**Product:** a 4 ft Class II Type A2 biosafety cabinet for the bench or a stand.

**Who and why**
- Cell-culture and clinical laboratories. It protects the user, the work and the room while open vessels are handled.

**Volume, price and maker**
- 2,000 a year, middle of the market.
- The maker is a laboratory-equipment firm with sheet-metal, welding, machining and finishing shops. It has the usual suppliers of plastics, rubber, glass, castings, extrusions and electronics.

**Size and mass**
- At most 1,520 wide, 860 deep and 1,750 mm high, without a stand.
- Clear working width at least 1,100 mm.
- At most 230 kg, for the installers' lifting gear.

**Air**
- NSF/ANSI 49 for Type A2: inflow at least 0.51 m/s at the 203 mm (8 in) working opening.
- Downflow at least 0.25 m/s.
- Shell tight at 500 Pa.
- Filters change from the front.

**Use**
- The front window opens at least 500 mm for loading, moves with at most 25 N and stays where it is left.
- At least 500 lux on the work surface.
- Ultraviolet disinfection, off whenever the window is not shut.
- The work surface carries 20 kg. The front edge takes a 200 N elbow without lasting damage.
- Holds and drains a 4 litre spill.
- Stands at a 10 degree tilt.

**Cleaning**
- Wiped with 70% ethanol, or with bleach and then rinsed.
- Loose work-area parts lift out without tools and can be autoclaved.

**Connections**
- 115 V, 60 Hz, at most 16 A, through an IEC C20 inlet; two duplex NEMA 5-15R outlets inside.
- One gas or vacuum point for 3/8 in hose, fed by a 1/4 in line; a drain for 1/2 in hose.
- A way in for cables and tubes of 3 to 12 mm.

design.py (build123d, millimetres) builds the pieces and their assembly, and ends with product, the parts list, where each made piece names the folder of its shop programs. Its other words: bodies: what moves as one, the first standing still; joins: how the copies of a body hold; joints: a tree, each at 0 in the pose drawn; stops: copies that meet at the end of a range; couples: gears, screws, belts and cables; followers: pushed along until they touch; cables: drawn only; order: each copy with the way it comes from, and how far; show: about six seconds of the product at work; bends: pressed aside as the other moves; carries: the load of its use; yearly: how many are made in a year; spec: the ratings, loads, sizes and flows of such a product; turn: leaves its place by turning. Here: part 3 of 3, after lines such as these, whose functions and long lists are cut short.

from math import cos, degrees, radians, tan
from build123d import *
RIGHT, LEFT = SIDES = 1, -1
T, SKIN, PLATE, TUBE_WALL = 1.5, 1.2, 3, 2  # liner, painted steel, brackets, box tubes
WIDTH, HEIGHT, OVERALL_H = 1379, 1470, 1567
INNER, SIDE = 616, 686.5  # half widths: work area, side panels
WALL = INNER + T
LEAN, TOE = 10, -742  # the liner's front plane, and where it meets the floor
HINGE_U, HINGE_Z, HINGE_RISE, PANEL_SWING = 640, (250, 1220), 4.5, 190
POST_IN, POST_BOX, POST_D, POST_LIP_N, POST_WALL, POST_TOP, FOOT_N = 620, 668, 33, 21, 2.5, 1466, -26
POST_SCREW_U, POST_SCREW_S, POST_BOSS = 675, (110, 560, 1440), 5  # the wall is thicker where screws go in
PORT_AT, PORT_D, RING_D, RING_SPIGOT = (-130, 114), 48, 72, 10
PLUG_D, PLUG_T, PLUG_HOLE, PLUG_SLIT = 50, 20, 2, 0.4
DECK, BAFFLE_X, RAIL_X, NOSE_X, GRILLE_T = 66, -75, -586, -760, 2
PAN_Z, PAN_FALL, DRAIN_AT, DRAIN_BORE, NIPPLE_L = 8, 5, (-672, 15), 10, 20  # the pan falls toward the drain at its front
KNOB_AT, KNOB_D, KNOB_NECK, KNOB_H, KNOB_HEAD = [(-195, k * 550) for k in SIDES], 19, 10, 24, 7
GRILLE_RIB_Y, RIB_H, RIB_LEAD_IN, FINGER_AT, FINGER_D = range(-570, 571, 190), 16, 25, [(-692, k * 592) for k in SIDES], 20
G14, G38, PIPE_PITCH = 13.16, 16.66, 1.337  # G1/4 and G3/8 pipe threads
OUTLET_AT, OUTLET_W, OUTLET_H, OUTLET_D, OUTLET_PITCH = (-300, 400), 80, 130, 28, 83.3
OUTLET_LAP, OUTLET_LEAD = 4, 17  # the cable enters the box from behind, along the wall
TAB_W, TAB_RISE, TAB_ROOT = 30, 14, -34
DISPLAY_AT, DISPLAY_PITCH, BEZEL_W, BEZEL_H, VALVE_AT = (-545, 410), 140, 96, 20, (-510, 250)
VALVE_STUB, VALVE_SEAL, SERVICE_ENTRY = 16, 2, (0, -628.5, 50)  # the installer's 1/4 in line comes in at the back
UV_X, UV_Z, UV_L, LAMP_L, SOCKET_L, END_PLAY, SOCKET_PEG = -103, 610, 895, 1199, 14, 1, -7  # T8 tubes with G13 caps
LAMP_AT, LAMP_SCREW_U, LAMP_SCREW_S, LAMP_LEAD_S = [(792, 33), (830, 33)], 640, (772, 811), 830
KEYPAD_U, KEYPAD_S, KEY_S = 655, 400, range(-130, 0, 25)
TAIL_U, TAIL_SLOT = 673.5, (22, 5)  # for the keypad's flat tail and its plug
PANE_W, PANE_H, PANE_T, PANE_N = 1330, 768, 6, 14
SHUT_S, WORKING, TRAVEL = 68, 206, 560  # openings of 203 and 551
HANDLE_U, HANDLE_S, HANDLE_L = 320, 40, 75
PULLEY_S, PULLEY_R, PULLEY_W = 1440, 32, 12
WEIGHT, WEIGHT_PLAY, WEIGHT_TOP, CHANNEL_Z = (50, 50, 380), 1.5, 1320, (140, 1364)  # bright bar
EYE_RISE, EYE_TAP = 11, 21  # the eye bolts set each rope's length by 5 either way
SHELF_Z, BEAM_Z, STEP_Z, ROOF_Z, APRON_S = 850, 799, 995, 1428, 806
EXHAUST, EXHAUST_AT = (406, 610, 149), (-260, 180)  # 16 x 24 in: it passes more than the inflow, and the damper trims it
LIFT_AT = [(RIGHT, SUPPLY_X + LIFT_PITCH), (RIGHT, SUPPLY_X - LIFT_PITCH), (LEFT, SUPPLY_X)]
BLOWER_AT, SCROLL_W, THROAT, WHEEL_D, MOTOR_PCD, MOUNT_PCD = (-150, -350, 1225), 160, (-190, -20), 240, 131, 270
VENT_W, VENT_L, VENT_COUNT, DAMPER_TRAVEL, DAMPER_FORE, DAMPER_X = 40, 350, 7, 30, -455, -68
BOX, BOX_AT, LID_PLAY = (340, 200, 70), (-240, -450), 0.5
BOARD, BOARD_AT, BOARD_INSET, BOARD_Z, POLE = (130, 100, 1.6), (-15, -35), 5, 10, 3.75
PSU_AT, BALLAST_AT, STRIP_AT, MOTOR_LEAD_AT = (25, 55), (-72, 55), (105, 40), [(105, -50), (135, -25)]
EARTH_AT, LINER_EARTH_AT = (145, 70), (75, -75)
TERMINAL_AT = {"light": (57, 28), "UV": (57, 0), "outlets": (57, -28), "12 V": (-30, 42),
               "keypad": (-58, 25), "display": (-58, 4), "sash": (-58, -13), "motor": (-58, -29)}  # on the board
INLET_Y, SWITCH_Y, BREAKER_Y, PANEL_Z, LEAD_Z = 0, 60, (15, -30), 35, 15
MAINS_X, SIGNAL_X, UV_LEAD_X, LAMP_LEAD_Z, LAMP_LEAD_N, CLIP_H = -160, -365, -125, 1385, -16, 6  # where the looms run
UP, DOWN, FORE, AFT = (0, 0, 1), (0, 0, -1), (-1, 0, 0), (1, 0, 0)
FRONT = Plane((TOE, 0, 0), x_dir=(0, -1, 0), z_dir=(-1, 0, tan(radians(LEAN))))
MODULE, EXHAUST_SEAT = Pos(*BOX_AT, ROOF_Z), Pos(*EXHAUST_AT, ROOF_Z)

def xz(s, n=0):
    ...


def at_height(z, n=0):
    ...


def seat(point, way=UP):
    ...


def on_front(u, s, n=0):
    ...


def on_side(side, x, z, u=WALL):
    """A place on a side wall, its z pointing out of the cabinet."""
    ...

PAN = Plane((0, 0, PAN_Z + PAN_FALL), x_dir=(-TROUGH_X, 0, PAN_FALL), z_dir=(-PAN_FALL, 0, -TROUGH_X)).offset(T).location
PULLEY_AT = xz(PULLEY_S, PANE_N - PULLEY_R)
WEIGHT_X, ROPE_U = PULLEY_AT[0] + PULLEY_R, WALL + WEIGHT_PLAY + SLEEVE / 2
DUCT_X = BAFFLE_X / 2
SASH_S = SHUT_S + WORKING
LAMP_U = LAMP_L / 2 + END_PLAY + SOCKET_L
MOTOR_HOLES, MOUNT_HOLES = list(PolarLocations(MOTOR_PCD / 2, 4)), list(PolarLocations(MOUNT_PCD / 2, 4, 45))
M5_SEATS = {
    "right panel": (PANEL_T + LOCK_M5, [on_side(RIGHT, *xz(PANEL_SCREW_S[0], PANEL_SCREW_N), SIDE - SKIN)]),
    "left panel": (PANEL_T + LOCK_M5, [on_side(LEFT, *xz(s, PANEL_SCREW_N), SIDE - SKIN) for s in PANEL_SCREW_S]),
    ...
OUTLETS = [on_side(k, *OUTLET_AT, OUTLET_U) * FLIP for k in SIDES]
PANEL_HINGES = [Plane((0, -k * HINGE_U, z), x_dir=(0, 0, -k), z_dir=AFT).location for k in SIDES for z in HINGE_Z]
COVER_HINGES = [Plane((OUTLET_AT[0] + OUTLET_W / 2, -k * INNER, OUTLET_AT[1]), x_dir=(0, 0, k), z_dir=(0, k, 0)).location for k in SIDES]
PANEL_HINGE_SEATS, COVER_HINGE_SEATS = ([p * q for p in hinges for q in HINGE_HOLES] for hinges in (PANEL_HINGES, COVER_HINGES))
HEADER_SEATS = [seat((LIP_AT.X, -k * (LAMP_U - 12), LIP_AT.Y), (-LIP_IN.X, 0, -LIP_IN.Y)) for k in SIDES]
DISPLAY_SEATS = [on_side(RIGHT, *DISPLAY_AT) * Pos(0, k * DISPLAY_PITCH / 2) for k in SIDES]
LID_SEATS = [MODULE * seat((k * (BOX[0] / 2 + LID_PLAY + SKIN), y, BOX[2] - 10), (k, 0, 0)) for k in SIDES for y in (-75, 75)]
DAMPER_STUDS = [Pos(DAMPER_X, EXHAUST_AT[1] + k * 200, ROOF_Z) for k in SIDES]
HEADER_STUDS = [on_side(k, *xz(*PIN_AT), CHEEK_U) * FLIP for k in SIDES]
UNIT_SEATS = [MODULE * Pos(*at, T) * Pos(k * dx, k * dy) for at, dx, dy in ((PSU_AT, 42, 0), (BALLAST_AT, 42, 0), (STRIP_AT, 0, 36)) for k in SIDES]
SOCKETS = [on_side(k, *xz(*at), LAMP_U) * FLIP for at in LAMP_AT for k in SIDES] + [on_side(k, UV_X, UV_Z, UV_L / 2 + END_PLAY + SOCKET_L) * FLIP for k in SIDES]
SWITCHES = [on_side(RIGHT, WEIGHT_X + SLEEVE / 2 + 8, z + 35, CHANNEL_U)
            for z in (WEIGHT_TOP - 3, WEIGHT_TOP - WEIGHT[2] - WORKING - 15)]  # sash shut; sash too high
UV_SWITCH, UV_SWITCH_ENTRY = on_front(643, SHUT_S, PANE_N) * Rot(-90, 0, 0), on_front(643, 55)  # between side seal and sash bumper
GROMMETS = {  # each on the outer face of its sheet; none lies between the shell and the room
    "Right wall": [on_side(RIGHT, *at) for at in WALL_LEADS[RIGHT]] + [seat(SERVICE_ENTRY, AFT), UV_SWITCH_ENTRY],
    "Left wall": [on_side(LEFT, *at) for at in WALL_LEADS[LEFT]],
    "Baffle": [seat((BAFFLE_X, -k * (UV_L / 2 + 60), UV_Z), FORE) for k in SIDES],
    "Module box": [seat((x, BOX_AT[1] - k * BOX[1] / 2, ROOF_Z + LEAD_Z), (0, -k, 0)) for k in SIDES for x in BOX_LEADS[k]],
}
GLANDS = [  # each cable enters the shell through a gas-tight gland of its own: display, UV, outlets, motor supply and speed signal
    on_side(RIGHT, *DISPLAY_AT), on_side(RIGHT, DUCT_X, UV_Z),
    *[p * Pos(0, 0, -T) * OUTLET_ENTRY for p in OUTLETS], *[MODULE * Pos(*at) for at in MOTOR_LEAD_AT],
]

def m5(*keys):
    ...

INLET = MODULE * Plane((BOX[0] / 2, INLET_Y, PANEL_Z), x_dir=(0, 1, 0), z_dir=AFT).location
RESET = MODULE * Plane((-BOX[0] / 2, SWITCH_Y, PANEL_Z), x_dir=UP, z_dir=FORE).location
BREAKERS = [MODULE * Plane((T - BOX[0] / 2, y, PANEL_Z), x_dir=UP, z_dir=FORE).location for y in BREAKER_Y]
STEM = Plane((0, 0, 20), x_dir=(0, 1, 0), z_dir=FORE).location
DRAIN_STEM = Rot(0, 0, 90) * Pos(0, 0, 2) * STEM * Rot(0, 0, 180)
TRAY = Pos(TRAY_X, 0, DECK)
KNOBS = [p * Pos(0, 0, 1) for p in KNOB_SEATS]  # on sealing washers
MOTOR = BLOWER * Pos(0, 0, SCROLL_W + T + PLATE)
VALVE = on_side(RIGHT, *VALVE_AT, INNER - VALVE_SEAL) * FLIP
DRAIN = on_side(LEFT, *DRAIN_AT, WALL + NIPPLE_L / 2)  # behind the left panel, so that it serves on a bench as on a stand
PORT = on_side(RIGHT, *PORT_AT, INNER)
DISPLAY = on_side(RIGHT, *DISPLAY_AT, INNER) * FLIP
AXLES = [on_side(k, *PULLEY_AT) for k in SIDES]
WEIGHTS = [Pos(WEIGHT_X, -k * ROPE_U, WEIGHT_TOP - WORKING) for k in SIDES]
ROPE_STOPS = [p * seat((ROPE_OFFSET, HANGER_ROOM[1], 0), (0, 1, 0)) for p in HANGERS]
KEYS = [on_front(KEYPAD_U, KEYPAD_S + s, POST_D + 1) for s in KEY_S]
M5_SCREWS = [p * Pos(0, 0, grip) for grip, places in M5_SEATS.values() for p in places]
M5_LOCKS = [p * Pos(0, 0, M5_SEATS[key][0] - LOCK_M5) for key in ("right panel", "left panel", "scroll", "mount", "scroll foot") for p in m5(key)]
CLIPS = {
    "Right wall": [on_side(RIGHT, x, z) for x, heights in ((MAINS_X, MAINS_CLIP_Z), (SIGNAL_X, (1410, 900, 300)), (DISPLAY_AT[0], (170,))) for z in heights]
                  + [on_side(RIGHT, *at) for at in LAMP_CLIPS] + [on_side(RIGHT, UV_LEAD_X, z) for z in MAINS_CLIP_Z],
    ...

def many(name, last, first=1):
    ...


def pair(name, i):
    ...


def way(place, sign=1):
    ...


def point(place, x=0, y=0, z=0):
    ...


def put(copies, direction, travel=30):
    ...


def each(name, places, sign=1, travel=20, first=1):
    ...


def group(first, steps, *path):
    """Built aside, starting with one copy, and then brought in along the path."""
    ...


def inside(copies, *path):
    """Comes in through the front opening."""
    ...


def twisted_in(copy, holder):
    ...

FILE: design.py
def m5_steps(name, travel, keys, path):
    owners = [key for key in M5_SEATS for _ in m5(key)]
    return [{"put": [f"{name}-{i}" for i, owner in enumerate(owners, 1) if owner == key], "path": [way(m5(key)[0], travel), *path]} for key in keys]


def nuts(*keys, path=()):
    return m5_steps("Clinch nut M5", -35 if path else -14, keys, path)


def screws(*keys, path=()):
    return m5_steps("Screw M5", 70 if path else 14, keys, path)


def lifts(side):
    return [n for n, (k, _) in enumerate(LIFT_AT, 1) if k == side]


def ribs(side):
    return [rib for n in lifts(side) for rib in pair("Lift rib", n)]


def carried(name, places, host):
    return [f"{name}-{i}" for i, owner in enumerate([key for key in places for _ in places[key]], 1) if owner == host]


def clips(host):
    return carried("Cable clip", CLIPS, host)


def grommets(host):
    return carried("Grommet", GROMMETS, host)


def wall_steps(i, side, hand):
    return group(f"{hand} wall-1", [
        *nuts(f"{hand.lower()} panel"), *nuts(f"cover {hand.lower()}", path=[(0, -side * 80, 0)]),
        put(SPARE_NUT if side == RIGHT else "Drain nipple-1", (0, 1, 0), 14), put(many("Panel hinge nut", 4 * i, 4 * i - 3), FORE),
        put([f"{hand} channel-1", *pair("Cover hinge nut", i)], (0, -side, 0), 80),
        *group(f"Outlet box-{i}", [put(pair("Outlet nut", i), (0, -side, 0))], (0, -side * 80, 0)),
        *group(f"Axle pad-{i}", [put(f"Axle nut-{i}", (0, side, 0))], (0, side * 30, 0)),
        put(ribs(side), (0, side, 0)), put([f"Lift bracket-{n}" for n in lifts(side)], (0, side, 0), 60)], (0, -side * 100, 0))


def made(material, finish, *names):
    return {name: {"folder": name.lower().replace(" ", "_"), "material": material, "finish": finish} for name in names}


def bought(what, finish, material, grams, *threads):
    return {"bought": what, "finish": finish, "material": material, "grams": grams, "threads": list(threads)}


def thread(male, d, pitch, z0, z1, place=Pos()):
    return {"male": male, "d": d, "pitch": pitch, "from": point(place, z=z0), "to": point(place, z=z1)}


def joined(how, host, *copies):
    return [[copy, host, how] for copy in copies]


def joint(name, kind, place, axis, travel=None, **more):
    return {"name": name, "type": kind, "on": "cabinet", "moves": name, "at": point(place), "axis": axis, **({"range": travel} if travel else {}), **more}


def sash_to(lift):
    return {"sash": lift, "pulley 1": degrees(lift / PULLEY_R), "pulley 2": degrees(lift / PULLEY_R)}


def rope(i, side):
    wrap = [on_side(RIGHT, *PULLEY_AT, side * ROPE_U) * Rot(0, 0, a) * Pos(PULLEY_R, 0) for a in (180 - LEAN, 130, 90, 45, 0)]
    eye = (0, 28, DOWN), (4.5, 4.5, DOWN), (0, 0, (0, -1, 0)), (-4.5, 4.5, UP), (0, 26, UP)  # swaged round a thimble
    return {"d": 2, "finish": BRUSHED, "through": [
        *[["sash", point(ROPE_STOPS[i - 1], z=z), UPSLOPE] for z in (-6, 6)],
        *[["cabinet", point(p), -p.y_axis.direction] for p in wrap],
        *[[f"weight {i}", point(WEIGHTS[i - 1], 0, y, EYE_RISE + 21.5 + z), run] for y, z, run in eye]]}


def wire(d, colour, *corners):
    """A lead in straight runs with rounded corners."""
    corners, through = [Vector(c) for c in corners], []
    for a, b in zip(corners, corners[1:]):
        run = (b - a).normalized()
        ease = run * min(8, (b - a).length / 3)
        through += [["cabinet", a + ease if through else a, run], ["cabinet", b if b is corners[-1] else b - ease, run]]
    return {"d": d, "finish": f"{colour} plastic", "through": through}


def boxed(x, y, z):
    return point(MODULE, x, y, z)


def tail(at, dx=0, dy=0, z=T + 28):
    """From a terminal in the roof module up to the level at which the leads cross."""
    return [boxed(at[0] + dx, at[1] + dy, height) for height in (z, 52)]


def on_board(name, dx=0, dy=0):
    return tail(BOARD_AT, TERMINAL_AT[name][0] + dx, TERMINAL_AT[name][1] + dy, BOARD_Z + BOARD[2])


def behind(place, x, y, depth):
    return [point(place, x, y, -depth), point(place, x, y, -depth - 10)]


def link(colour, start, end, d=2):
    return wire(d, colour, *start, *reversed(end))


def through_box(x, side):
    return [(x, BOX_AT[1] - side * (BOX[1] / 2 + out), ROOF_Z + z) for out, z in ((-14, 52), (-14, LEAD_Z), (20, LEAD_Z))]


def down_side(x, side, *corners):
    """Out of the module, through a side wall and along its outer face."""
    route = through_box(x, side)
    if side == LEFT:  # behind the exhaust cover
        route += [(DUCT_X, y, ROOF_Z + z) for y, z in ((route[-1][1], CLIP_H), (INNER - 60, CLIP_H), (INNER - 30, LEAD_Z))]
    return [*route, *[(cx, -side * (WALL + CLIP_H), z) for cx, z in ((route[-1][0], ROOF_Z + LEAD_Z), *corners)]]


def into_gland(gland, x, y):
    """From a run along the wall, which ends at x, y beside the gland, in a bow to its mouth."""
    return [point(gland, x, y, CLIP_H), point(gland, x, y, 40), point(gland, z=40)]

def wiring():
    """Core by core; outside the module the cores of each run share one round jacket, on which its gland closes"""
    live, neutral, switched = (tail(STRIP_AT, 0, dy, T + 16) for dy in (20, 0, -20))
    earth, liner_earth = tail(EARTH_AT, z=15), tail(LINER_EARTH_AT, z=15 - T)
    motor_supply, motor_signal = (tail(at, z=-24)[::-1] for at in MOTOR_LEAD_AT)
    under_channel = [(SIGNAL_X, CHANNEL_Z[0] - 30), (DISPLAY_AT[0], CHANNEL_Z[0] - 30)]
    leads = [
        link("black", behind(INLET, -6.5, -4, 32), behind(RESET, -3, 0, 17), 3), link("white", behind(INLET, 6.5, -4, 32), neutral, 3),
        link("green", behind(INLET, 0, 4, 32), tail(EARTH_AT, dy=3.5, z=T + 1), 3), link("green", earth, tail(LINER_EARTH_AT, dy=3.5, z=1), 3),
        *[link("black", [*behind(RESET, 3, 0, 17), point(RESET, 3, 0, -50)], behind(p, 9, 0, 32), 3) for p in BREAKERS],
        link("black", behind(BREAKERS[0], 0, 0, 32), live), link("black", behind(BREAKERS[1], 0, 0, 32), on_board("outlets", dy=POLE)),
        link("black", on_board("outlets", dy=-POLE), switched), *[link("black", live, on_board(name, dy=POLE)) for name in ("light", "UV")],
        link("black", live, tail(PSU_AT, 30, 8)), link("white", neutral, tail(PSU_AT, 30, -8)),
        link("red", tail(PSU_AT, -30, 8), on_board("12 V", dx=2.5)), link("blue", tail(PSU_AT, -30, -8), on_board("12 V", dx=-2.5)),
        link("black", on_board("UV", dy=-POLE), tail(BALLAST_AT, 30, 8)), link("white", neutral, tail(BALLAST_AT, 30, -8)),
        *[wire(d, colour, *start, point(MOTOR, 0, ROOF_Z - 24 - BLOWER_AT[2], z), point(MOTOR, 0, 71.5, z)) for d, colour, start, z in (
            (2, "black", live + motor_supply, 70), (2, "white", neutral + motor_supply, 77),
            (2, "green", liner_earth + motor_supply, 84), (3, "grey", on_board("motor") + motor_signal, 115))],
        wire(3, "grey", *on_board("display"), *down_side(SIGNAL_X, RIGHT, *under_channel), *into_gland(GLANDS[0], 0, -40), point(DISPLAY, z=BEZEL_H - 11)),
        wire(3, "grey", *on_board("keypad"), *down_side(SIGNAL_X, RIGHT, *under_channel, (DISPLAY_AT[0], 200)),
             *[point(on_front(TAIL_U, KEYPAD_S, n)) for n in (-40, POST_D)]),
        *[wire(1.5, "blue", *on_board("sash", dy=dy + k * 1.25), *down_side(SIGNAL_X, RIGHT, (SIGNAL_X, p.position.Z)), *[point(p, x, k * 10 - 20, -9) for x in (50, 30)])
          for p, dy in zip(SWITCHES, (2.5, -2.5)) for k in SIDES],
        *[wire(1.5, "blue", *on_board("sash", dy=k * 6.25), *down_side(SIGNAL_X, RIGHT, *under_channel), *[point(UV_SWITCH_ENTRY, k * 1.5, 0, n) for n in (-40, 8)])
          for k in SIDES],
    ]
    for i, k, _ in HANDS:
        feed, colour = (on_board("light", dy=-POLE), "black") if k == RIGHT else (neutral, "white")
        u, outlet, uv = k * (LAMP_U - 4), OUTLETS[i - 1], GROMMETS["Baffle"][i - 1]
        to_outlet = [*down_side(MAINS_X, k, (MAINS_X if k == RIGHT else DUCT_X, OUTLET_AT[1] + 40)),
                     *[point(outlet, x, 0, OUTLET_LEAD - T) for x in (100, 30)]]
        to_lamps = down_side(SIGNAL_X, k, (SIGNAL_X if k == RIGHT else DUCT_X, LAMP_LEAD_Z), at_height(LAMP_LEAD_Z, LAMP_LEAD_N), xz(LAMP_LEAD_S, LAMP_LEAD_N))
        leads += [
            *[wire(2, core, *start, *to_outlet, *[point(outlet, x, y, OUTLET_LEAD - T) for x in (30, 21.5)])
              for core, start, y in (("black", switched, 20), ("white", neutral, -20), ("green", liner_earth, -30))],
            *[wire(2, "white", *tail(BALLAST_AT, -30, k * 10 + pin), *down_side(UV_LEAD_X, RIGHT, (UV_LEAD_X, UV_Z)), *into_gland(GLANDS[1], -40, 0),
                   point(uv, z=DUCT_X), point(uv, z=48), *[point(SOCKETS[3 + i], x, pin, 4) for x in (-20, -12.5)]) for pin in (-3, 3)],
            wire(2, colour, *feed, *to_lamps, *[point(on_front(k * POST_SCREW_U, LAMP_LEAD_S, n)) for n in (LAMP_LEAD_N, POST_D + 8)],
                 *[point(on_front(u, *LAMP_AT[1]), y=y) for y in (19, 13)]),
            wire(2, colour, point(on_front(u, *LAMP_AT[1]), y=-13), point(on_front(u, *LAMP_AT[0]), y=13)),
        ]
    return leads


def act(name, move, start, end, grip, at, by, *curve):
    return {"act": name, "joint": move, "from": start, "to": end, "grip": grip, "at": at, "hold": "Right wall-1", "by": by, "curve": curve, "source": "worked"}


STAINLESS, PAINT, BRUSHED = "stainless steel 304", "#d9dadd paint", "stainless steel"
OUT, IN, UPSLOPE, DOWNSLOPE = FRONT.z_dir, -FRONT.z_dir, FRONT.y_dir, -FRONT.y_dir
HANDS = [(1, RIGHT, "Right"), (2, LEFT, "Left")]
NUT_HOSTS = {"right panel": "Right wall", "left panel": "Left wall", "cover right": "Right wall", "cover left": "Left wall", "cover foot": "Filter shelf",
             "cover head": "Roof", "stop": "Roof", "retainer": "Filter shelf", "diffuser front": "Shelf beam", "diffuser rear": "Baffle",
             "scroll": "Plenum wrap", "scroll foot": "Blower beam", "mount": "Scroll front plate"}
SPARE_NUT = f"Clinch nut M5-{len(M5_SCREWS) + 1}"
LINER = ["Back and pan-1", "Baffle-1", "Tray rail-1", "Filter shelf-1", "Shelf beam-1", "Roof-1"]
MOTOR_NAME = "brushless blower motor 115 V 370 W, constant airflow, thermally protected"
VALVE_NAME, HINGE_NAME = "stainless ball valve G1/4, sealant-coated thread, with 3/8 in hose barb", "butt hinge 50 x 44, drilled for M4 screws and 3.2 mm rivets"
DAMPED_NAME, SWITCH_NAME = "self-closing damped hinge 50 x 44 with stop", "sprung lever microswitch 250 V 15 A"
KEYPAD_NAME, DRAIN_NAME = "membrane keypad, 6 dome keys of 3 N", "stainless ball valve G3/8 with 1/2 in hose barb"
PLUNGER_NAME = "sealed plunger microswitch IP67, 20 x 20 x 15, with moulded leads"
LIPS = [[lip, "Pane-1"] for lip in ("Wiper-1", *many("Side seal", 2))]
SASH_GRIP = "Sash handle-1", point(on_front(HANDLE_U, SASH_S + HANDLE_S + 10, PANE_N + 16)), [*LIPS, "pulley friction"]
GRILLE_RIBS = many("Grille rib", len(GRILLE_RIB_Y))
OUT_FRONT = (-700, 0, 0)

product = {
    "name": "4 ft Class II Type A2 biosafety cabinet",
    "yearly": 2000,
    "pieces": {
        **made(STAINLESS, BRUSHED, "Right wall", "Left wall", "Back and pan", "Roof", "Filter shelf", "Baffle", "Tray rail", "Right channel", "Left channel",
               "Shelf beam", "Exhaust seat", "Spigot half", "Lift rib", "Lift bar", "Axle pad", "Blower beam", "Damper plate", "Grille rib",
               "Lift bracket", "Retainer", "UV bracket", "Tray", "Tray knob", "Grille", "Towel screen", "Outlet box", "Outlet cover",
               "Carrier", "Plenum frame", "Plenum wrap", "Plenum plate", "Scroll", "Scroll rear plate", "Scroll front plate", "Motor mount",
               "Plenum cover", "Damper", "Sash stop", "Axle", "Right lamp bracket", "Left lamp bracket"),
        **made("aluminium 5052-H32", PAINT, "Right panel", "Left panel"),
        **made("steel DC01", PAINT, "Header", "Header cheek", "Header band", "Exhaust cover", "Module box", "Module lid"),
        **made("aluminium 6063-T6", PAINT, "Right post", "Left post"),
        **made("aluminium 6063-T6", "dark grey paint", "Sash handle"),
        **made("aluminium 6063-T6", "aluminium", "Hanger"),
        **made("aluminium 5052-H32", "aluminium", "Air diffuser"),
        **made("soda-lime glass", "clear", "Pane"),  # sent out to be toughened to EN 12150 after cutting and grinding
        **made("ABS", "#77767e plastic", "Right foot", "Left foot", "Bezel"),
        **made("ABS", "black plastic", "Port sleeve"),
        **made("acetal (POM)", "white plastic", "Pulley"),
        **made("PVC", "grey plastic", "Sash guide", "Weight sleeve"),
        **made("rubber EPDM", "black rubber", "Port ring", "Sash bumper", "Wiper", "Side seal"),
        **made("foam", "black rubber", "Port plug", "Supply gasket", "Exhaust gasket", "Collar gasket", "Cover gasket"),
        **made("FR4", "green plastic", "Control board"),
        "Counterweight": {"folder": "counterweight", "material": "mild steel S235", "finish": "zinc steel", "threads": [thread(False, 6, 1, 0, -EYE_TAP)]},
        "Supply filter": bought("HEPA filter 99.99%, 1219 x 457 x 78", "white paint", "glass fibre in an aluminium frame", 7000),
        "Exhaust filter": bought("HEPA filter 99.99%, 610 x 406 x 149", "white paint", "glass fibre in an aluminium frame", 5500),
        "Motor": bought(MOTOR_NAME, "dark grey paint", "steel", 5200, *[thread(False, 5, 0.8, 0, 12, p) for p in MOTOR_HOLES]),
        "Motor shaft": bought(MOTOR_NAME, "steel", "steel", 80),
        "Blower wheel": bought("forward-curved blower wheel 240 x 125, bore 1/2 in", "zinc steel", "steel", 1300, thread(False, 6, 1, 6, 16, seat((0, 0, 0), AFT))),
        "Inlet ring": bought("inlet ring for a 240 blower wheel", BRUSHED, STAINLESS, 160),
        "Valve": bought(VALVE_NAME, BRUSHED, "stainless steel 316", 120, thread(True, G14, PIPE_PITCH, 0, -VALVE_STUB)),
        "Valve lever": bought(VALVE_NAME, "chrome", "stainless steel 316", 20),
        "Valve seal": bought("stainless washer with bonded EPDM face, for G1/4", BRUSHED, STAINLESS, 3),
        "Drain nipple": bought("weld nipple G3/8 x 20", BRUSHED, STAINLESS, 22, thread(True, G38, PIPE_PITCH, NIPPLE_L, 8)),  # takes sealing tape
        "Drain valve": bought(DRAIN_NAME, BRUSHED, "stainless steel 316", 110, thread(False, G38, PIPE_PITCH, 0, NIPPLE_L / 2)),
        "Drain lever": bought(DRAIN_NAME, "chrome", "stainless steel 316", 25),
        "Elbow": bought("elbow G1/4 female to 1/4 in tube", BRUSHED, "stainless steel 316", 90, thread(False, G14, PIPE_PITCH, 0, 12)),
        "Panel hinge": bought(HINGE_NAME, BRUSHED, STAINLESS, 25),
        "Panel hinge leaf": bought(HINGE_NAME, BRUSHED, STAINLESS, 17),
        "Hinge rivet": bought("blind rivet 3.2 x 8", BRUSHED, STAINLESS, 0.8),
        "Tray stopper": bought("silicone stopper for a 16 mm hole", "black rubber", "silicone", 3),
        "Damped hinge": bought(DAMPED_NAME, BRUSHED, STAINLESS, 25),
        "Damped hinge leaf": bought(DAMPED_NAME, BRUSHED, STAINLESS, 17),
        "Lamp": bought("LED tube T8 4 ft 115 V 24 W, 3500 lm, 160 degree beam, ballast-free", "white plastic", "PC", 250),  # turnable caps aim it at the tray
        "UV lamp": bought("UV-C tube T8 3 ft 30 W", "clear", "glass", 140),
        "Lamp holder": bought("G13 twist lamp holder with spring clips, locating peg and M4 brass insert", "white plastic", "PBT-GF30 V0", 9, thread(False, 4, 0.7, 0, 6.5)),
        "Outlet": bought("ground-fault duplex outlet NEMA 5-15R", "white plastic", "PC V0", 130),
        "Sash switch": bought(SWITCH_NAME, "black plastic", "bakelite", 28),
        "Switch lever": bought(SWITCH_NAME, BRUSHED, STAINLESS, 3),
        "UV switch": bought(PLUNGER_NAME, "black plastic", "PA6 V0", 8),
        "UV plunger": bought(PLUNGER_NAME, "grey plastic", "PA6", 0.4),
        "Keypad": bought(KEYPAD_NAME, "#e6e8ec plastic", "PET", 40),
        "Key": bought(KEYPAD_NAME, "grey plastic", "PET", 1),
        "Display": bought("LCD module 4.3 in, 5 V 0.3 W, I2C", "#1c2a30 plastic", "PC", 80),
        "Mains inlet": bought("snap-in mains inlet IEC C20, 250 V 16 A", "black plastic", "PA6 V0", 18),
        "Breaker": bought("push-to-reset circuit breaker (resettable fuse) 250 V 10 A", "black plastic", "PA6 V0", 20, thread(True, 10, 1, 0, 9)),
        "Outlet breaker": bought("push-to-reset circuit breaker (resettable fuse) 250 V 5 A", "black plastic", "PA6 V0", 20, thread(True, 10, 1, 0, 9)),
        "Breaker nut": bought("panel nut M10x1", "zinc steel", "steel", 2, thread(False, 10, 1, 0, 3)),
        "Power supply": bought("power supply 115 V to 12 V, 10 W", "black plastic", "PC V0", 110),
        "Ballast": bought("electronic ballast 115 V for one 30 W tube", "black plastic", "PC V0", 120),
        "Terminal block": bought("terminal block 300 V 20 A", "black plastic", "PA6 V0", 40),
        "Toothed washer": bought("toothed lock washer DIN 6798 for M4", BRUSHED, STAINLESS, 0.2),
        "Lock washer": bought("toothed lock washer DIN 6798 for M5", BRUSHED, STAINLESS, 0.3),
        "Bonded washer": bought("stainless washer with bonded EPDM face, for M6", BRUSHED, STAINLESS, 0.8),
        "Valve washer": bought("large washer DIN 9021, 15 x 44 x 3", BRUSHED, STAINLESS, 32),
        "Cable clip": bought("self-adhesive cable clip for 7 mm looms", "white plastic", "PA6", 0.6),
        "Lead bush": bought("silicone cable sleeve 5 x 3.4", "black rubber", "silicone", 0.5),
        "Grommet": bought("sealing cable grommet for a 12 mm hole", "black rubber", "rubber EPDM", 1),
        "Gland nut": bought("gland lock nut M12x1.5", "black plastic", "PA6", 0.5, thread(False, 12, 1.5, 0, 3)),
        "Knob washer": bought("stainless washer with bonded EPDM face, for M5", BRUSHED, STAINLESS, 0.4),
        "Bezel washer": bought("stainless washer with bonded EPDM face, for M4", BRUSHED, STAINLESS, 0.3),
        "Weld pin": bought("weld pin ISO 13918 UT 6 x 8", BRUSHED, STAINLESS, 2),
        "Rope stop": bought("swaged stop sleeve for 2 mm wire rope", BRUSHED, STAINLESS, 0.8),
        "Eye bolt": bought("eye bolt M6 x 25", "zinc steel", "steel", 25, thread(True, 6, 1, 0, -25)),
        "Weld nut": bought("weld nut DIN 929 M8", BRUSHED, STAINLESS, 6, thread(False, 8, 1.25, 0, 6.5)),
        "Header pin": bought("round nylon spacer M5, 10 x 8", "white plastic", "PA6", 1, thread(False, 5, 0.8, 0, 8)),
        "Reset switch": bought("snap-in mains rocker switch 125 V 16 A", "black plastic", "PA6 V0", 5),
        "Stop pad": {"bought": "FOOT 12x10"}, "Cover pad": {"bought": "FOOT 10x3"},
        "Cable gland": {"bought": "GLAND M12"},  # IP68, with its face seal; it closes on cables of 3 to 6.5
        **{name: {"bought": what, "material": STAINLESS, "finish": BRUSHED} for what, names in {
            "ISO7045 M5x8": ["Screw M5"], "ISO7045 M5x12": ["Stop screw", "Knob screw", "Motor screw"], "ISO7045 M3x6": ["Board screw"],
            "ISO7045 M4x6": ["Header screw", "Holder screw", "Cover hinge screw", "Lid screw", "Panel hinge screw"],
            "ISO7045 M4x25": ["Switch screw"], "ISO7045 M4x30": ["Outlet screw"], "ISO2338 4x30": ["Bumper pin"],
            "TAPPING 4.2x9.5": ["Post screw", "Bracket screw"], "TAPPING 4.2x13": ["Bezel screw"],
            "ISO4026 M6x10": ["Set screw"], "ISO4017 M6x50": ["Axle bolt"],  # both go in with locking compound
            "ROD M6x185": ["Roof bolt"], "DIN1587 M6": ["Dome nut"],  # locked together with compound, as one sealed bolt
            "ISO4017 M8x50": ["Lift bolt"],
            "ISO4032 M8": ["Lock nut"], "ISO4035 M8": ["Jam nut"], "ISO7040 M6": ["Roof nut"], "ISO4032 M6": ["Eye nut"],
            "ISO4032 M5": ["Nut M5"], "ISO4032 M4": ["Earth nut", "Switch nut"], "ISO4032 M3": ["Nut M3"],
            "DIN466 M5": ["Thumb nut"], "ISO7089 M6": ["Axle washer"]}.items() for name in names},
        **{name: {"bought": what, "material": "stainless steel 420", "finish": BRUSHED} for what, names in {  # hardened, to clinch in 304
            "CLINCH M4": ["Outlet nut", "Header nut", "Cover hinge nut", "Panel hinge nut", "Lid nut"], "CLINCH M5": ["Clinch nut M5"],
            "CLINCH M6": ["Carrier nut", "Axle nut"], "STUD M5x10": ["Stud", "Roof stud"], "STUD M5x12": ["Damper stud"], "STUD M4x15": ["Earth stud"],
            "STUD M4x8": ["Rest stud"], "STUD M3x8": ["Stud M3"], "STANDOFF M3x10": ["Standoff"]}.items() for name in names},
    },
    "bodies": {
        "cabinet": [],
        "sash": ["Pane-1", *many("Sash handle", 2), *many("Hanger", 2), *many("Rope stop", 2)],
        "blower": ["Motor shaft-1", "Blower wheel-1", "Set screw-1"],
        "tray": ["Tray-1", "Tray stopper-1", *many("Tray knob", 2), *many("Knob screw", 2), *many("Knob washer", 2)],
        "service valve": ["Valve lever-1"], "drain valve": ["Drain lever-1"], "port ring": ["Port ring-1"], "port plug": many("Port plug", 2),
        "grille": ["Grille-1", *GRILLE_RIBS], "damper": ["Damper-1"], "key": ["Key-6"], "UV switch": ["UV plunger-1"],
        **{f"{name} {i}": [f"{copy}-{i}" for copy in copies] for i in (1, 2) for name, copies in {
            "weight": ["Counterweight", "Weight sleeve", "Eye bolt", "Eye nut"], "pulley": ["Pulley"],
            "switch": ["Switch lever"], "outlet cover": ["Outlet cover", "Damped hinge leaf"]}.items()},
        **{f"panel {i}": [f"{hand} panel-1", *pair("Panel hinge leaf", i), *many("Hinge rivet", 4 * i, 4 * i - 3)] for i, _, hand in HANDS},
        **{f"panel screw {i}": [f"Screw M5-{i}", f"Lock washer-{i}"] for i in (1, 2, 3)},  # the washer comes away with its screw
    },
    "joins": [
        *[join for i, k, hand in HANDS for join in (  # TIG seams, ground flush under gaskets; laps are spot welded
            *joined("weld", f"{hand} wall-1", *LINER, f"{hand} channel-1", f"Outlet box-{i}", f"Axle pad-{i}", *ribs(k)),
            *[join for n in lifts(k) for join in joined("weld", f"Lift bracket-{n}", f"{hand} wall-1", *pair("Lift rib", n))],
            *joined("weld", f"Lift bar-{i}", "Plenum wrap-1", *[f"Weld nut-{n}" for n in lifts(k)]),
            *joined("press", f"{hand} panel-1", *many("Hinge rivet", 4 * i, 4 * i - 3)),
            *[join for n in (2 * i - 1, 2 * i) for join in joined("press", f"Panel hinge leaf-{n}", *pair("Hinge rivet", n))],
            *joined("weld", f"Outlet cover-{i}", f"Damped hinge leaf-{i}"),
            *joined("weld", f"Header cheek-{i}", "Header-1", f"Header band-{i}"),
            *joined("press", f"{hand} wall-1", *pair("Cover hinge nut", i), *many("Panel hinge nut", 4 * i, 4 * i - 3)),
            *joined("press", f"Axle pad-{i}", f"Axle nut-{i}"),
            *joined("press", f"{hand} lamp bracket-1", f"Header nut-{i}"),
            *joined("press", f"Outlet box-{i}", *pair("Outlet nut", i)),
            *joined("press", f"Header cheek-{i}", f"Stud-{i}"),
            *joined("glue", f"{hand} post-1", f"{hand} foot-1", f"Sash guide-{i}", f"Sash bumper-{i}", f"Lead bush-{i}"),
            *joined("glue", f"Outlet-{i}", f"Cover pad-{i}"),
            *joined("glue", f"{hand} wall-1", f"Side seal-{i}"),
            *joined("glue", f"Counterweight-{i}", f"Weight sleeve-{i}"),
            *joined("snap", f"Lamp-{i}", *pair("Lamp holder", i)))],
        *joined("weld", "Baffle-1", "Filter shelf-1", *many("UV bracket", 2)),
        *joined("weld", "Roof-1", "Back and pan-1", "Exhaust seat-1"),
        ["Shelf beam-1", "Filter shelf-1", "weld"], *joined("press", "Filter shelf-1", *many("Rest stud", 2)),
        *joined("weld", "Back and pan-1", *many("Weld pin", 2)),
        *joined("weld", "Carrier-1", *many("Spigot half", 2)), [*many("Spigot half", 2), "weld"],
        *joined("weld", "Grille-1", *GRILLE_RIBS),
        ["Drain nipple-1", "Left wall-1", "weld"], ["Inlet ring-1", "Scroll rear plate-1", "weld"],
        *joined("weld", "Plenum wrap-1", "Plenum frame-1", "Blower beam-1", *many("Plenum plate", 2)),
        *joined("weld", "Plenum frame-1", *many("Plenum plate", 2)),
        *joined("weld", "Scroll-1", "Scroll rear plate-1", "Scroll front plate-1"),
        *[[f"Clinch nut M5-{i}", NUT_HOSTS[key] + "-1", "press"] for i, key in enumerate([key for key in M5_SEATS for _ in m5(key)] + ["right panel"], 1)],
        *joined("press", "Carrier-1", *many("Carrier nut", 4)),
        *joined("press", "Exhaust seat-1", *many("Damper stud", 2)),
        *joined("press", "Roof-1", *many("Roof stud", 6), "Earth stud-2"),
        *joined("press", "Module box-1", *many("Standoff", 4), *many("Stud M3", len(UNIT_SEATS)), "Earth stud-1", *many("Lid nut", 4)),
        *joined("snap", "Module box-1", "Mains inlet-1", "Reset switch-1"),
        *[join for host in GROMMETS for join in joined("snap", f"{host}-1", *grommets(host))],
        *joined("snap", "UV lamp-1", *many("Lamp holder", 6, 5)),
        *joined("glue", "Pane-1", *many("Sash handle", 2), *many("Hanger", 2)),
        *joined("glue", "Supply filter-1", *many("Supply gasket", 2)),
        *joined("glue", "Exhaust filter-1", *many("Exhaust gasket", 2)),
        *joined("glue", "Sash stop-1", *many("Stop pad", 2)),
        *[join for host in CLIPS for join in joined("glue", f"{host}-1", *clips(host))],
        ["Collar gasket-1", "Plenum wrap-1", "glue"], [*many("Port plug", 2), "glue"],
        ["Cover gasket-1", "Plenum cover-1", "glue"], ["Wiper-1", "Filter shelf-1", "glue"],
        ["Port sleeve-1", "Right wall-1", "glue"], ["Keypad-1", "Right post-1", "glue"], ["Display-1", "Bezel-1", "glue"],
        ["UV switch-1", "Right post-1", "glue"], ["Tray stopper-1", "Tray-1", "press"],
        ["Towel screen-1", "Back and pan-1", "rests"],
        ["Exhaust gasket-1", "Carrier-1", "rests"],  # the roof bolts clamp the filter between its gaskets with 1.3 kN
    ],
    "joints": [
        # For a filter change the bolts run through CARRIER_DROP and PLENUM_LIFT, and the spigot telescopes; both stand clamped here
        joint("sash", "slide", on_front(0, SASH_S, PANE_N), UPSLOPE, [-WORKING, TRAVEL - WORKING], holds_by=["Wiper-1", "Pane-1"]),
        joint("blower", "hinge", MOTOR, AFT),
        joint("tray", "slide", TRAY, UP, [0, 100], loose=True),
        joint("grille", "slide", Pos(RAIL_X, 0, DECK), way(Rot(0, RIB_LEAD_IN, 0)), [0, 80], loose=True, after={"tray": 100}),
        joint("port ring", "slide", PORT, way(PORT, -1), [0, 80], loose=True),
        joint("port plug", "slide", PORT, way(PORT, -1), [0, 55], loose=True, after={"port ring": 80}),
        joint("damper", "slide", DAMPER_STUDS[0], (0, 1, 0), [0, DAMPER_TRAVEL], holds_by=["Thumb nut-1", "Damper-1"]),  # nuts slackened first
        joint("key", "slide", KEYS[-1], IN, [0, 0.5]),
        joint("UV switch", "slide", UV_SWITCH, DOWNSLOPE, [0, 3]),
        joint("service valve", "hinge", VALVE * STEM, way(VALVE * STEM, -1), [0, 90], holds_by=["Valve-1", "Valve lever-1"]),
        joint("drain valve", "hinge", DRAIN * DRAIN_STEM, UP, [0, 90], holds_by=["Drain valve-1", "Drain lever-1"],
              after={"panel screw 2": 3600, "panel screw 3": 3600, "panel 2": 90}),
        *[joint(f"panel screw {i}", "screw", p, way(p), [0, 3600], pitch=0.8, comes_out=True) for i, p in enumerate(M5_SCREWS[:3], 1)],
        *[move for i, k, _ in HANDS for move in (
            joint(f"weight {i}", "slide", WEIGHTS[i - 1], DOWN, [-WORKING, TRAVEL - WORKING]),
            joint(f"pulley {i}", "hinge", AXLES[i - 1], (0, 1, 0)),
            joint(f"switch {i}", "hinge", SWITCHES[i - 1], way(SWITCHES[i - 1]), [0, 10]),
            joint(f"outlet cover {i}", "hinge", COVER_HINGES[i - 1] * Pos(0, 0, HINGE_RISE), (0, 0, -k), [0, 100], holds_by="hand"),  # its hinge shuts it
            joint(f"panel {i}", "hinge", PANEL_HINGES[2 * i - 1] * Pos(0, 0, HINGE_RISE), (0, 0, k), [0, PANEL_SWING],
                  after={f"panel screw {n}": 3600 for n in range(i, 2 * i)}))],
    ],
    "stops": [
        {"joint": "sash", "at": -WORKING, "between": ["Pane-1", "Sash bumper-1"]},
        {"joint": "sash", "at": TRAVEL - WORKING, "between": ["Pane-1", "Stop pad-1"]},
        *[{"joint": f"outlet cover {i}", "at": 0, "between": [f"Outlet cover-{i}", f"Cover pad-{i}"]} for i in (1, 2)],
    ],
    "couples": [{"follows": f"weight {i}", "drive": "sash", "ratio": 1, "cable": True} for i in (1, 2)],
    "followers": [*[{"joint": f"switch {i}", "between": [f"Switch lever-{i}", "Weight sleeve-1"], "toward": -1} for i in (1, 2)],
                  {"joint": "UV switch", "between": ["UV plunger-1", "Pane-1"], "toward": -1}],
    "bends": LIPS,
    "cables": [rope(1, RIGHT), rope(2, LEFT), *wiring()],
    "order": [
        {"put": ["Back and pan-1"]}, put(many("Weld pin", 2), UP), *wall_steps(*HANDS[0]),
        *group("Baffle-1", [*nuts("diffuser rear"), put(many("UV bracket", 2), FORE)], (0, 1300, 0)),
        put("Tray rail-1", (0, 1, 0), 1300),
        *group("Filter shelf-1", [*nuts("cover foot", "retainer"), put(many("Rest stud", 2), IN),
                                  *group("Shelf beam-1", nuts("diffuser front"), (0, 0, -60))], OUT_FRONT),
        *group("Roof-1", [*nuts("cover head", "stop"), put([*many("Roof stud", 6), "Earth stud-2"], DOWN),
                          *group("Exhaust seat-1", [put(many("Damper stud", 2), DOWN)], (0, 0, 40))], (0, 0, 80)),
        *wall_steps(*HANDS[1]),
        *each("Grommet", GROMMETS["Right wall"] + GROMMETS["Left wall"], travel=80), put(grommets("Baffle"), FORE, 700), put("Port sleeve-1", (0, -1, 0), 80),
        *each("Cable gland", GLANDS, travel=80), inside("Gland nut-2", (0, 100, 0), (0, 0, 300)),
        *[inside(f"Gland nut-{i}", way(GLANDS[i - 1], -60)) for i in (1, 5, 6)],
        *[inside(f"Gland nut-{2 + i}", (-20, 0, 0), (0, k * 60, 0)) for i, k, _ in HANDS],
        put(["Drain valve-1", "Drain lever-1"], (0, 1, 0), 80), inside("Towel screen-1", way(PAN, 12), (-120, 0, 0), (0, 0, 100)),
        *group("Supply filter-1", [put("Supply gasket-1", DOWN), put("Supply gasket-2", UP)], (0, 0, 4), OUT_FRONT),
        put(many("Retainer", 3), FORE, 100), *screws("retainer"),
        *group("Plenum wrap-1", [
            *nuts("scroll"), put("Plenum plate-1", AFT), put("Plenum plate-2", FORE), put("Plenum frame-1", DOWN),
            put(many("Lift bar", 2), UP), put(many("Weld nut", 3), UP), *group("Blower beam-1", nuts("scroll foot"), (0, 0, 300)),
            *group("Scroll front plate-1", [*nuts("mount"), put("Scroll-1", AFT), put("Scroll rear plate-1", AFT), put("Inlet ring-1", AFT)],
                   (0, -20, 0), (0, 0, 400)),
            put(many("Lock washer", 7, 4), (0, -1, 0), 14), *screws("scroll"), put(many("Lock washer", 15, 12), UP, 14), *screws("scroll foot"),
            *group("Motor mount-1", [put(["Motor-1", "Motor shaft-1"], FORE, 50), put(many("Lock washer", 19, 16), AFT), put(many("Motor screw", 4), AFT),
                                     put("Blower wheel-1", AFT, 40), put("Set screw-1", (0, -1, 0), 150)], (-250, 0, 0)),
            put(many("Lock washer", 11, 8), FORE), *screws("mount"), put("Collar gasket-1", UP),
            *group("Carrier-1", [put(many("Carrier nut", 4), DOWN), put("Spigot half-1", DOWN), put("Spigot half-2", DOWN)], (0, 0, 120))],
               (0, 0, 4), OUT_FRONT),
        # The lock, jam and roof nuts are held in place and run onto their bolts as these go in
        put(many("Lock nut", 3), FORE, 600), put(many("Jam nut", 3), FORE, 600), inside(many("Lift bolt", 3), (0, 0, 100)),
        put(many("Bonded washer", 4), UP, 60), put(many("Roof nut", 4), FORE, 600), put(many("Roof bolt", 4), UP, 230), put(many("Dome nut", 4), UP, 60),
        *group("Exhaust filter-1", [put("Exhaust gasket-1", DOWN), put("Exhaust gasket-2", UP)], OUT_FRONT),  # with the carrier lowered
        inside("Air diffuser-1", (-4, 0, -48)), *screws("diffuser front", "diffuser rear", path=[OUT_FRONT]),
        inside("Valve seal-1", (0, 30, 0)), inside(["Valve-1", "Valve lever-1"], (0, 30, 0)),
        put("Valve washer-1", (0, -1, 0), 80), put("Elbow-1", (0, -1, 0), 80),
        *[step for i, k, _ in HANDS for step in (
            inside(f"Outlet-{i}", (0, k * 50, 0)), inside([f"Cover pad-{i}", *pair("Outlet screw", i)], (0, k * 50, 0)),
            *group(f"Outlet cover-{i}", [put([f"Damped hinge-{i}", f"Damped hinge leaf-{i}"], (0, k, 0))], (0, k * 30, 0), OUT_FRONT),
            inside(pair("Cover hinge screw", i), (0, k * 20, 0)),
            inside(f"Lamp holder-{4 + i}", (0, k * 10, 0)), inside(f"Holder screw-{4 + i}", (0, -k * 10, 0)))],
        *group("Bezel-1", [put("Display-1", (0, -1, 0))], (0, 30, 0), OUT_FRONT),
        *each("Bezel washer", DISPLAY_SEATS, travel=80), *each("Bezel screw", DISPLAY_SEATS, travel=80),
        *group("Tray-1", [put(many("Knob washer", 2), UP), put(many("Tray knob", 2), UP), put(many("Knob screw", 2), DOWN), put("Tray stopper-1", UP)], (0, 0, 50), OUT_FRONT),
        *group("Grille-1", [put(GRILLE_RIBS, DOWN)], (0, 0, 50), OUT_FRONT),
        *group("Port plug-1", [put("Port plug-2", (0, -1, 0))], (0, 60, 0), OUT_FRONT), inside("Port ring-1", (0, 20, 0)),
        put(many("Side seal", 2), OUT), put("Wiper-1", OUT),
        *[step for i, k, hand in HANDS for step in group(f"{hand} post-1", [
            put(f"Sash guide-{i}", (0, k, 0), 60), put(f"Bumper pin-{i}", IN, 40), put(f"Sash bumper-{i}", (0, k, 0), 60),
            *([put(["UV switch-1", "UV plunger-1"], IN, 40)] if k == RIGHT else []),
            put(f"{hand} foot-1", DOWNSLOPE)], OUT * 80)],
        *[{"put": many("Post screw", 3 * i, 3 * i - 2), "path": [IN * 45, (0, -k * 80, 0)]} for i, k, _ in HANDS],
        *group("Plenum cover-1", [put("Cover gasket-1", IN)], OUT * 3, UPSLOPE * 20, OUT * 80),
        *screws("cover right", "cover left", "cover foot", "cover head"),
        twisted_in("UV lamp-1", SOCKETS[4]), put(many("Lead bush", 2), OUT, 50), put(["Keypad-1", *many("Key", len(KEYS))], OUT),
        *group("Pane-1", [put(many("Sash handle", 2), OUT), put(many("Hanger", 2), UPSLOPE),
                          *[put(f"Rope stop-{i}", (0, -k, 0)) for i, k, _ in HANDS]], UPSLOPE * 1300),
        put("Sash stop-1", OUT), put(many("Stop pad", 2), DOWNSLOPE), put(many("Stop screw", 2), OUT),
        *[step for i in (1, 2) for step in group(f"Counterweight-{i}", [put(f"Weight sleeve-{i}", UP, 400)], (0, 0, 800))],
        put(many("Eye nut", 2), UP, 400), put(many("Eye bolt", 2), UP, 400),
        *[step for i, k, _ in HANDS for step in group(f"Axle-{i}", [put(f"Pulley-{i}", (0, -k, 0))], (60, 0, 0), (0, -k * 80, 0))],
        *each("Axle washer", AXLES, travel=80), *each("Axle bolt", AXLES, travel=80),
        *[put([f"Sash switch-{i}", f"Switch lever-{i}"], AFT, 60) for i in (1, 2)], put(many("Switch screw", 4), (0, -1, 0)),
        {"put": many("Switch nut", 4), "path": [(0, 15, 0), (60, 0, 0), (0, -80, 0)]},
        *[{"put": clips(f"{hand} wall"), "path": [(0, -k * 30, 0), (25, 0, 0), (0, -k * 50, 0)]} for _, k, hand in HANDS], put(clips("Roof"), UP, 60),
        *[step for i, k, hand in HANDS for step in group(f"{hand} lamp bracket-1", [
            put(f"Header nut-{i}", way(HEADER_SEATS[0], -1)), put([f"Lamp holder-{i}", f"Lamp holder-{i + 2}"], (0, k, 0)),
            put([f"Holder screw-{i}", f"Holder screw-{i + 2}"], (0, -k, 0))], OUT * 50)],
        put(many("Bracket screw", 4), OUT), twisted_in("Lamp-1", SOCKETS[0]), twisted_in("Lamp-2", SOCKETS[2]),
        put("Damper plate-1", UP, 60), put("Damper-1", UP, 60), put(many("Thumb nut", 2), UP, 60), put("Exhaust cover-1", UP, 60), put(many("Nut M5", 4), UP),
        *group("Module box-1", [
            put([*many("Standoff", 4), *many("Stud M3", len(UNIT_SEATS)), "Earth stud-1"], DOWN), *each("Grommet", GROMMETS["Module box"], first=9),
            *each("Lid nut", LID_SEATS, -1), put("Mains inlet-1", AFT, 40), put("Reset switch-1", FORE),
            put(["Breaker-1", "Outlet breaker-1"], AFT), put(many("Breaker nut", 2), FORE),
            put(["Control board-1", "Power supply-1", "Ballast-1", "Terminal block-1", "Toothed washer-1"], UP, 80), put("Earth nut-1", UP, 80),
            put(many("Board screw", 4) + many("Nut M3", len(UNIT_SEATS)), UP, 80)], (0, 0, 60)),
        put([*many("Nut M5", 6, 5), "Toothed washer-2"], UP, 80), put("Earth nut-2", UP, 80),
        put(many("Toothed washer", 10, 9), UP, 80), put(many("Earth nut", 4, 3), UP, 80),
        put("Module lid-1", UP), *each("Toothed washer", LID_SEATS, first=3), *each("Lid screw", LID_SEATS),
        {"group": "header", "steps": [{"put": ["Header-1"]}, *[step for i, k, _ in HANDS for step in (
            put(f"Header cheek-{i}", (0, -k, 0)), put([f"Header band-{i}", f"Stud-{i}"], (0, -k, 0)))], *each("Header pin", HEADER_STUDS)]},
        {"put": ["@header"], "path": [UPSLOPE * 45, OUT * 100], "turn": {"at": point(HEADER_STUDS[0]), "axis": (0, 1, 0), "angle": 2.5}},
        *each("Toothed washer", HEADER_SEATS, first=7), *each("Header screw", HEADER_SEATS),
        *[step for i, k, hand in HANDS for step in group(f"{hand} panel-1", [put(pair("Panel hinge", i) + pair("Panel hinge leaf", i), AFT), put(many("Hinge rivet", 4 * i, 4 * i - 3), AFT)], (0, -k * 100, 0))],
        put(many("Panel hinge screw", len(PANEL_HINGE_SEATS)), AFT), *each("Lock washer", M5_LOCKS[:3]), *screws("right panel", "left panel"),
    ],
    "show": [
        {"move": sash_to(-WORKING), "seconds": 1},
        {"move": sash_to(TRAVEL - WORKING), "seconds": 1.5},
        {"move": {"outlet cover 1": 90, "service valve": 90}, "seconds": 0.8},
        {"move": {**sash_to(0), "outlet cover 1": 0}, "seconds": 1},
        {"light": True, "move": {"blower": 1440}, "seconds": 1.7, "steady": True},
    ],
    "carries": [{"on": ["Tray-1"], "newtons": 225}, {"on": ["Grille-1"], "newtons": 200}],

    "spec": {
        "size": [None, WIDTH, OVERALL_H], "grams": 226000, "volts": 115, "watts": 1380,
        "mates": [["Drain nipple-1", "G3/8"]],
        "wetted": ["Tray-1", "Grille-1", "Towel screen-1", "Back and pan-1", "Drain nipple-1", "Drain valve-1"], "meets": ["water", "ethanol"], "range_c": [5, 40],
        "flows": [
            {"of": "air", "in": (NOSE_X + 100, 0, DECK / 2), "out": (EXHAUST_AT[0], EXHAUST_AT[1], ROOF_Z + 20)},
            {"of": "air", "in": point(VALVE, z=-9), "out": point(VALVE, z=68), "open": {"service valve": 90}, "shut": {"service valve": 0}, "bore": 6},
            {"of": "water", "in": point(DRAIN, z=-8), "out": point(DRAIN, z=53), "open": {"drain valve": 90}, "shut": {"drain valve": 0}, "bore": 9},
        ],
        "acts": [
            act("sash", "sash", -WORKING, TRAVEL - WORKING, *SASH_GRIP, [-WORKING, 22], [5 - WORKING, 20], [TRAVEL - WORKING, 20]),
            act("key press", "key", 0, 0.5, "Key-6", point(KEYS[-1], z=1.5), ["bought snap dome"], [0, 0], [0.3, 3], [0.4, 1.8], [0.5, 4]),
            act("open an outlet cover", "outlet cover 1", 0, 90, "Outlet cover-1", point(on_side(RIGHT, *OUTLET_AT, INNER), TAB_ROOT - 10, 0, -10), ["bought damped hinge"], [0, 1], [90, 2]),
            act("open the service valve", "service valve", 0, 90, "Valve lever-1", point(VALVE * STEM, 40, 0, 20), ["bought valve's seats"], [0, 12], [5, 8], [90, 8]),
            act("pull the port ring", "port ring", 0, 80, "Port ring-1", point(PORT, -RING_D / 2, 0, -1), [["Port ring-1", "Port sleeve-1"]], [0, 30], [RING_SPIGOT, 0.2], [80, 0.2]),
            act("push out the port plug", "port plug", 0, 55, "Port plug-2", point(PORT, 8, 0, RING_SPIGOT + 2 * PLUG_T),
                [[plug, "Port sleeve-1"] for plug in many("Port plug", 2)], [0, 30], [50, 0.1], [55, 0.1]),
            act("lift", "tray", 0, 100, "Tray knob-1", point(KNOBS[0], z=KNOB_H - KNOB_HEAD / 2), [], [0, 75], [100, 75]),
            act("lift the grille", "grille", 0, 80, "Grille-1", point(Pos(*FINGER_AT[0], DECK - T), FINGER_D / 2), [], [0, 32], [80, 32]),
            act("open the drain valve", "drain valve", 0, 90, "Drain lever-1", point(DRAIN * DRAIN_STEM, 40, 0, 20), ["bought valve's seats"], [0, 15], [5, 10], [90, 10]),
            act("shut the sash", "sash", 0, -WORKING, *SASH_GRIP, [0, 22], [-5, 20], [-WORKING, 20]),
        ],
    },
}
